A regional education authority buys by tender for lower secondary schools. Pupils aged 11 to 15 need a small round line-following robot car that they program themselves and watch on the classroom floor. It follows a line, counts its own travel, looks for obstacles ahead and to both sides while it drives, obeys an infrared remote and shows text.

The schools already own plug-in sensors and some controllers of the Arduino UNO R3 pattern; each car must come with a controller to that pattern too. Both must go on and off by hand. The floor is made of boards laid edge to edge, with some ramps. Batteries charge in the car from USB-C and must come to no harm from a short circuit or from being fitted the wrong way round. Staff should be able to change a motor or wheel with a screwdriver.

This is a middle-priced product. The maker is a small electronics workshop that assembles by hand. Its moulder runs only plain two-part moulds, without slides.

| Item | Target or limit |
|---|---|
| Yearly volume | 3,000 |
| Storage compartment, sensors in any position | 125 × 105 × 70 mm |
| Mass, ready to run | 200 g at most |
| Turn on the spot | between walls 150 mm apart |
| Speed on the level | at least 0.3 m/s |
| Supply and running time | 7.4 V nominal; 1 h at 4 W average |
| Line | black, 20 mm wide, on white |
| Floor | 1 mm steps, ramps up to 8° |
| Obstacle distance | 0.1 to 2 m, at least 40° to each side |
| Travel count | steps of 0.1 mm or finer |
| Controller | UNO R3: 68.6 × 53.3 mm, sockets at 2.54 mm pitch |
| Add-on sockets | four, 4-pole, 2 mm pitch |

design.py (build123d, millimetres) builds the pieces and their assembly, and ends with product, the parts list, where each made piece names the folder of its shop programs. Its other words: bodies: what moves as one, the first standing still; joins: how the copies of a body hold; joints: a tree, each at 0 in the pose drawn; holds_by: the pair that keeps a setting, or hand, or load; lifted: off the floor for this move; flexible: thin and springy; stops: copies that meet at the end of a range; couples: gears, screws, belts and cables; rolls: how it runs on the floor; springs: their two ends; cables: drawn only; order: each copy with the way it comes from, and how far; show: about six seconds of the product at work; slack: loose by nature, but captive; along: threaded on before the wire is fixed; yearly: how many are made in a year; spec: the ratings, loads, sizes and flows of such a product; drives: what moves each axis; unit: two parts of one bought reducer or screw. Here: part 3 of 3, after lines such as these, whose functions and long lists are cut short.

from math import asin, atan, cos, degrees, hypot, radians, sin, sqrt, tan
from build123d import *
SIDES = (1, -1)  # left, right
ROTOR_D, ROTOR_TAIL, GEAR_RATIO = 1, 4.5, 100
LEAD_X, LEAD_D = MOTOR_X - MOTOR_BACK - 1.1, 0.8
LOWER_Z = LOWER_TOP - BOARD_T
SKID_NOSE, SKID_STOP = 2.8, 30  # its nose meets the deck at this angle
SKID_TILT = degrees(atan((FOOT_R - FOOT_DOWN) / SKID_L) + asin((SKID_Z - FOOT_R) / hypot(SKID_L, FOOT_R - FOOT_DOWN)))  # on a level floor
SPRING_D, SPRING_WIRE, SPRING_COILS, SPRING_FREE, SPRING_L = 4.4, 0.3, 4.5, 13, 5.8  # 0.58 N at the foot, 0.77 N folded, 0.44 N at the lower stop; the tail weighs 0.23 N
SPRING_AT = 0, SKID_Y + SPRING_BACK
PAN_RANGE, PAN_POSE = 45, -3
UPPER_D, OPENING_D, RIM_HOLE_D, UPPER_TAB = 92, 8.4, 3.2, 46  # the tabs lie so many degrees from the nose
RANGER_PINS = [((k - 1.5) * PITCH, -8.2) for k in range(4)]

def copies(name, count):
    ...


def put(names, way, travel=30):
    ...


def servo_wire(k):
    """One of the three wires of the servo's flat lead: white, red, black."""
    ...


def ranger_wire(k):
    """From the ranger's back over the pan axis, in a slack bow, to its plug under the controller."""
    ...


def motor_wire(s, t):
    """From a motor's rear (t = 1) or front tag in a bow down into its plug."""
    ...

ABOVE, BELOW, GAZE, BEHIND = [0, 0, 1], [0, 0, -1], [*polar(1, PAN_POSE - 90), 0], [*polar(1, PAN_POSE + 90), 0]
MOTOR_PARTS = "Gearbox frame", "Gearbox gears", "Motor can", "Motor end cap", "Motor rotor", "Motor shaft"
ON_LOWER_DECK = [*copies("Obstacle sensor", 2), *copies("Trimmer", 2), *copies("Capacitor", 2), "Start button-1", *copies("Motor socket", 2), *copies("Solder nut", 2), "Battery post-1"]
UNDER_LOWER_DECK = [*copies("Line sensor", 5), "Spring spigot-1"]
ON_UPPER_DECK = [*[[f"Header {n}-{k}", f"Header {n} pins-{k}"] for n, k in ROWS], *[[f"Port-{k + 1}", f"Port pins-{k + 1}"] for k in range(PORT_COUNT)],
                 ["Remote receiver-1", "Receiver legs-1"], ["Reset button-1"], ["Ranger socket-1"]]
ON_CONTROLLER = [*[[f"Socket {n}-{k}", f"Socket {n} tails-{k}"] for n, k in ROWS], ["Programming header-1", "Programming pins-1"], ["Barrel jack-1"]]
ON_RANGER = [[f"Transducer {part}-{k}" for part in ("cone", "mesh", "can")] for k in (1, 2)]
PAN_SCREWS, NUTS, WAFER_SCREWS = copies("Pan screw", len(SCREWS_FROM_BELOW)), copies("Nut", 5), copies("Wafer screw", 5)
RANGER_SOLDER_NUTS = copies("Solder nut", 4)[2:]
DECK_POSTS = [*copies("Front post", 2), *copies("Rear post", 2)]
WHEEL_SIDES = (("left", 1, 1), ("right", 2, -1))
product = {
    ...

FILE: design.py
    "stops": [{"joint": "skid", "at": at, "between": ["Skid-1", "Lower deck-1"]} for at in (SKID_TILT - SKID_STOP, SKID_TILT)],
    "springs": [{"copy": "Skid spring-1", "from": ["chassis", [*SPRING_AT, LOWER_Z]], "to": ["skid", [*SPRING_AT, LOWER_Z - SPRING_L]]}],
    "couples": [{"follows": f"{side} rotor", "drive": f"{side} wheel", "ratio": GEAR_RATIO, "between": [f"Motor rotor-{k}", f"Motor shaft-{k}"], "unit": True} for side, k, _ in WHEEL_SIDES],
    "drives": [
        *[{"joint": f"{side} wheel", "by": [f"Motor can-{k}", f"Motor shaft-{k}"], "rated": 0.02, "peak": 0.085, "speed": 1200} for side, k, _ in WHEEL_SIDES],
        {"joint": "pan", "by": ["Servo case-1", "Servo output-1"], "rated": 0.015, "peak": 0.05, "speed": 600},
    ],
    "rolls": {"along": [0, -1, 0], "wheels": [[f"{side} wheel", f"Tyre-{k}"] for side, k, _ in WHEEL_SIDES]},
    # Rails: VBAT, 7.4 V from two 14500 cells, through the battery connector, 2 A at most; the fuse in the link between the cells and the protection are still to be worked out.
    #        VSW, the same behind the start button's latch: the two converters and, through a diode, the controller's VIN; 1.9 A at most, as both converters switch off at 6.0 V.
    #        6.2 V, limited to 0.9 A, from the lower deck's first converter: both motor bridges, 0.66 A for one at stall, 0.45 A each for two.
    #        5 V, 0.8 A from its second converter: servo, ranger, sensors, encoders, buzzer and ports. 3.3 V, 30 mA: display.
    # Each motor: its own DRV8838 and a resettable fuse that cuts a stall, by two leads and a plug. Each encoder: two Hall sensors under the magnet, to D2 and D7 or D3 and D8.
    # Line sensors, obstacle sensors and cell voltage: an eight-channel converter on I2C; D10 switches the emitters, so that daylight is subtracted.
    # Line lamps and the obstacle comparators: a port expander on I2C. All of these reach the controller through the deck connector.
    # Servo: A0, by its three-wire lead. Ranger: D12 and D13, by four wires. Each of the three has 1 kOhm in series. Remote receiver: A1. The start button cuts every drive.
    "cables": [
        *[{"d": 0.9, "finish": f"{colour} plastic", "through": servo_wire(k)} for k, colour in zip((-1, 0, 1), ("white", "red", "black"))],
        *[{"d": 0.7, "finish": "black plastic", "through": ranger_wire(k)} for k in range(len(RANGER_PINS))],
        *[{"d": LEAD_D, "finish": "black plastic", "through": motor_wire(s, t)} for s in SIDES for t in SIDES],
    ],
    "order": [
        {"put": ["Lower deck-1"]},  # each board comes with its small parts on it
        put(UNDER_LOWER_DECK, BELOW),
        put(ON_LOWER_DECK, ABOVE),
        put(["Deck socket-1", "Deck socket feet-1"], ABOVE),
        put(["Battery socket-1", "Battery socket feet-1"], ABOVE),
        {"group": "caster", "steps": [{"put": ["Caster cup-1"]}, put(["Caster ball-1"], ABOVE), put(["Caster seat-1"], ABOVE)]},
        put(["@caster"], BELOW),
        # From here on one hand holds each part in its place while the other drives its screws
        *[step for part, fastener in zip(("Servo post-1", NUTS[0], "Servo post-2"), PAN_SCREWS) for step in (put([part], ABOVE), put([fastener], BELOW))],
        {"group": "tail", "steps": [{"put": ["Skid hanger-1"]}, put(["Skid-1"], ABOVE), put(["Skid spring-1"], ABOVE)]},
        put(["@tail"], BELOW),
        put(PAN_SCREWS[3:5], BELOW),
        *[step for side, k, s in WHEEL_SIDES for step in (
            # The motor comes with its leads and plug soldered on
            {"group": f"{side} motor", "steps": [{"put": [f"{part}-{k}" for part in MOTOR_PARTS]}, put([f"Encoder magnet-{k}"], [-s, 0, 0], 10)]},
            {"group": f"{side} bracket", "steps": [{"put": [f"Motor bracket-{k}"]}, put(NUTS[2 * k - 1:2 * k + 1], ABOVE)]},
            put([f"@{side} motor"], ABOVE), put([f"@{side} bracket"], ABOVE), put(PAN_SCREWS[2 * k + 3:2 * k + 5], BELOW), put([f"Motor plug-{k}"], ABOVE, 8))],
        *[step for side, k, s in WHEEL_SIDES for step in (
            {"group": f"{side} wheel", "steps": [{"put": [f"Wheel-{k}"]}, put([f"Tyre-{k}"], [s, 0, 0], 12)]}, put([f"@{side} wheel"], [s, 0, 0], 15))],
        {"group": "battery module", "steps": [{"put": ["Battery board-1"]}, put(["Battery header-1", "Battery header pins-1"], BELOW), put(copies("Battery spacer", 2), BELOW),
                                              put(["Cell holder-1"], ABOVE), put(copies("Cell contact", 4), ABOVE)]},
        put(["@battery module"], ABOVE),
        put(WAFER_SCREWS[:1], ABOVE),
        put(["Servo case-1", "Servo screws-1", "Servo works-1", "Servo gears-1", "Servo label-1", "Servo output-1"], ABOVE),
        put(WAFER_SCREWS[1:3], ABOVE),
        put(copies("Cell", 2), ABOVE),
        {"group": "upper deck", "steps": [
            {"put": ["Upper deck-1"]}, *[put(unit, ABOVE) for unit in ON_UPPER_DECK],
            put(["Deck header-1", "Deck header pins-1"], BELOW), put(["Servo socket-1"], BELOW), put(DECK_POSTS, BELOW),
            put(["Display pad-1"], ABOVE), put(["Display glass-1", "Display tail-1"], ABOVE), put(["Display bezel-1"], ABOVE)]},
        put(["@upper deck"], ABOVE, 50),
        put([*PAN_SCREWS[-2:], *copies("Through screw", 2)], BELOW),
        put(["Servo plug-1"], [1, 0, 0], 8),
        put(["Servo horn-1"], ABOVE),  # on the centred servo, to the nearest tooth
        put(["Horn screw-1"], ABOVE),
        {"group": "ranger", "steps": [
            {"put": ["Ranger board-1"]}, put(RANGER_SOLDER_NUTS, BEHIND), *[put(unit, GAZE) for unit in ON_RANGER], put(["Ranger lead housing-1", "Ranger lead pins-1"], BEHIND),
            put(["Ranger solder-1"], GAZE), put(["Head mount-1"], BEHIND), put(WAFER_SCREWS[3:], BEHIND)]},
        put(["@ranger"], ABOVE),
        put(copies("Trim screw", 2), ABOVE),  # with the ranger held square to the deck's headers
        put(["Ranger plug-1"], [0, -1, 0], 8),
        {"group": "controller", "steps": [{"put": ["Controller board-1"]}, *[put(unit, BELOW) for unit in ON_CONTROLLER], put(["Controller solder-1"], ABOVE)]},
        put(["@controller"], ABOVE),
    ],
    "show": [
        {"move": {"roll": 120}, "seconds": 1.5},
        {"move": {"pan": PAN_RANGE - PAN_POSE}, "seconds": 0.7},
        {"move": {"pan": -PAN_RANGE - PAN_POSE}, "seconds": 1.1},
        {"move": {"pan": 0}, "seconds": 0.7},
        {"move": {"roll": 0}, "seconds": 2},
    ],
    "spec": {"grams": 177, "size": [UPPER_D, None, 60], "volts": 7.4, "watts": 4, "run_hours": 1},
}
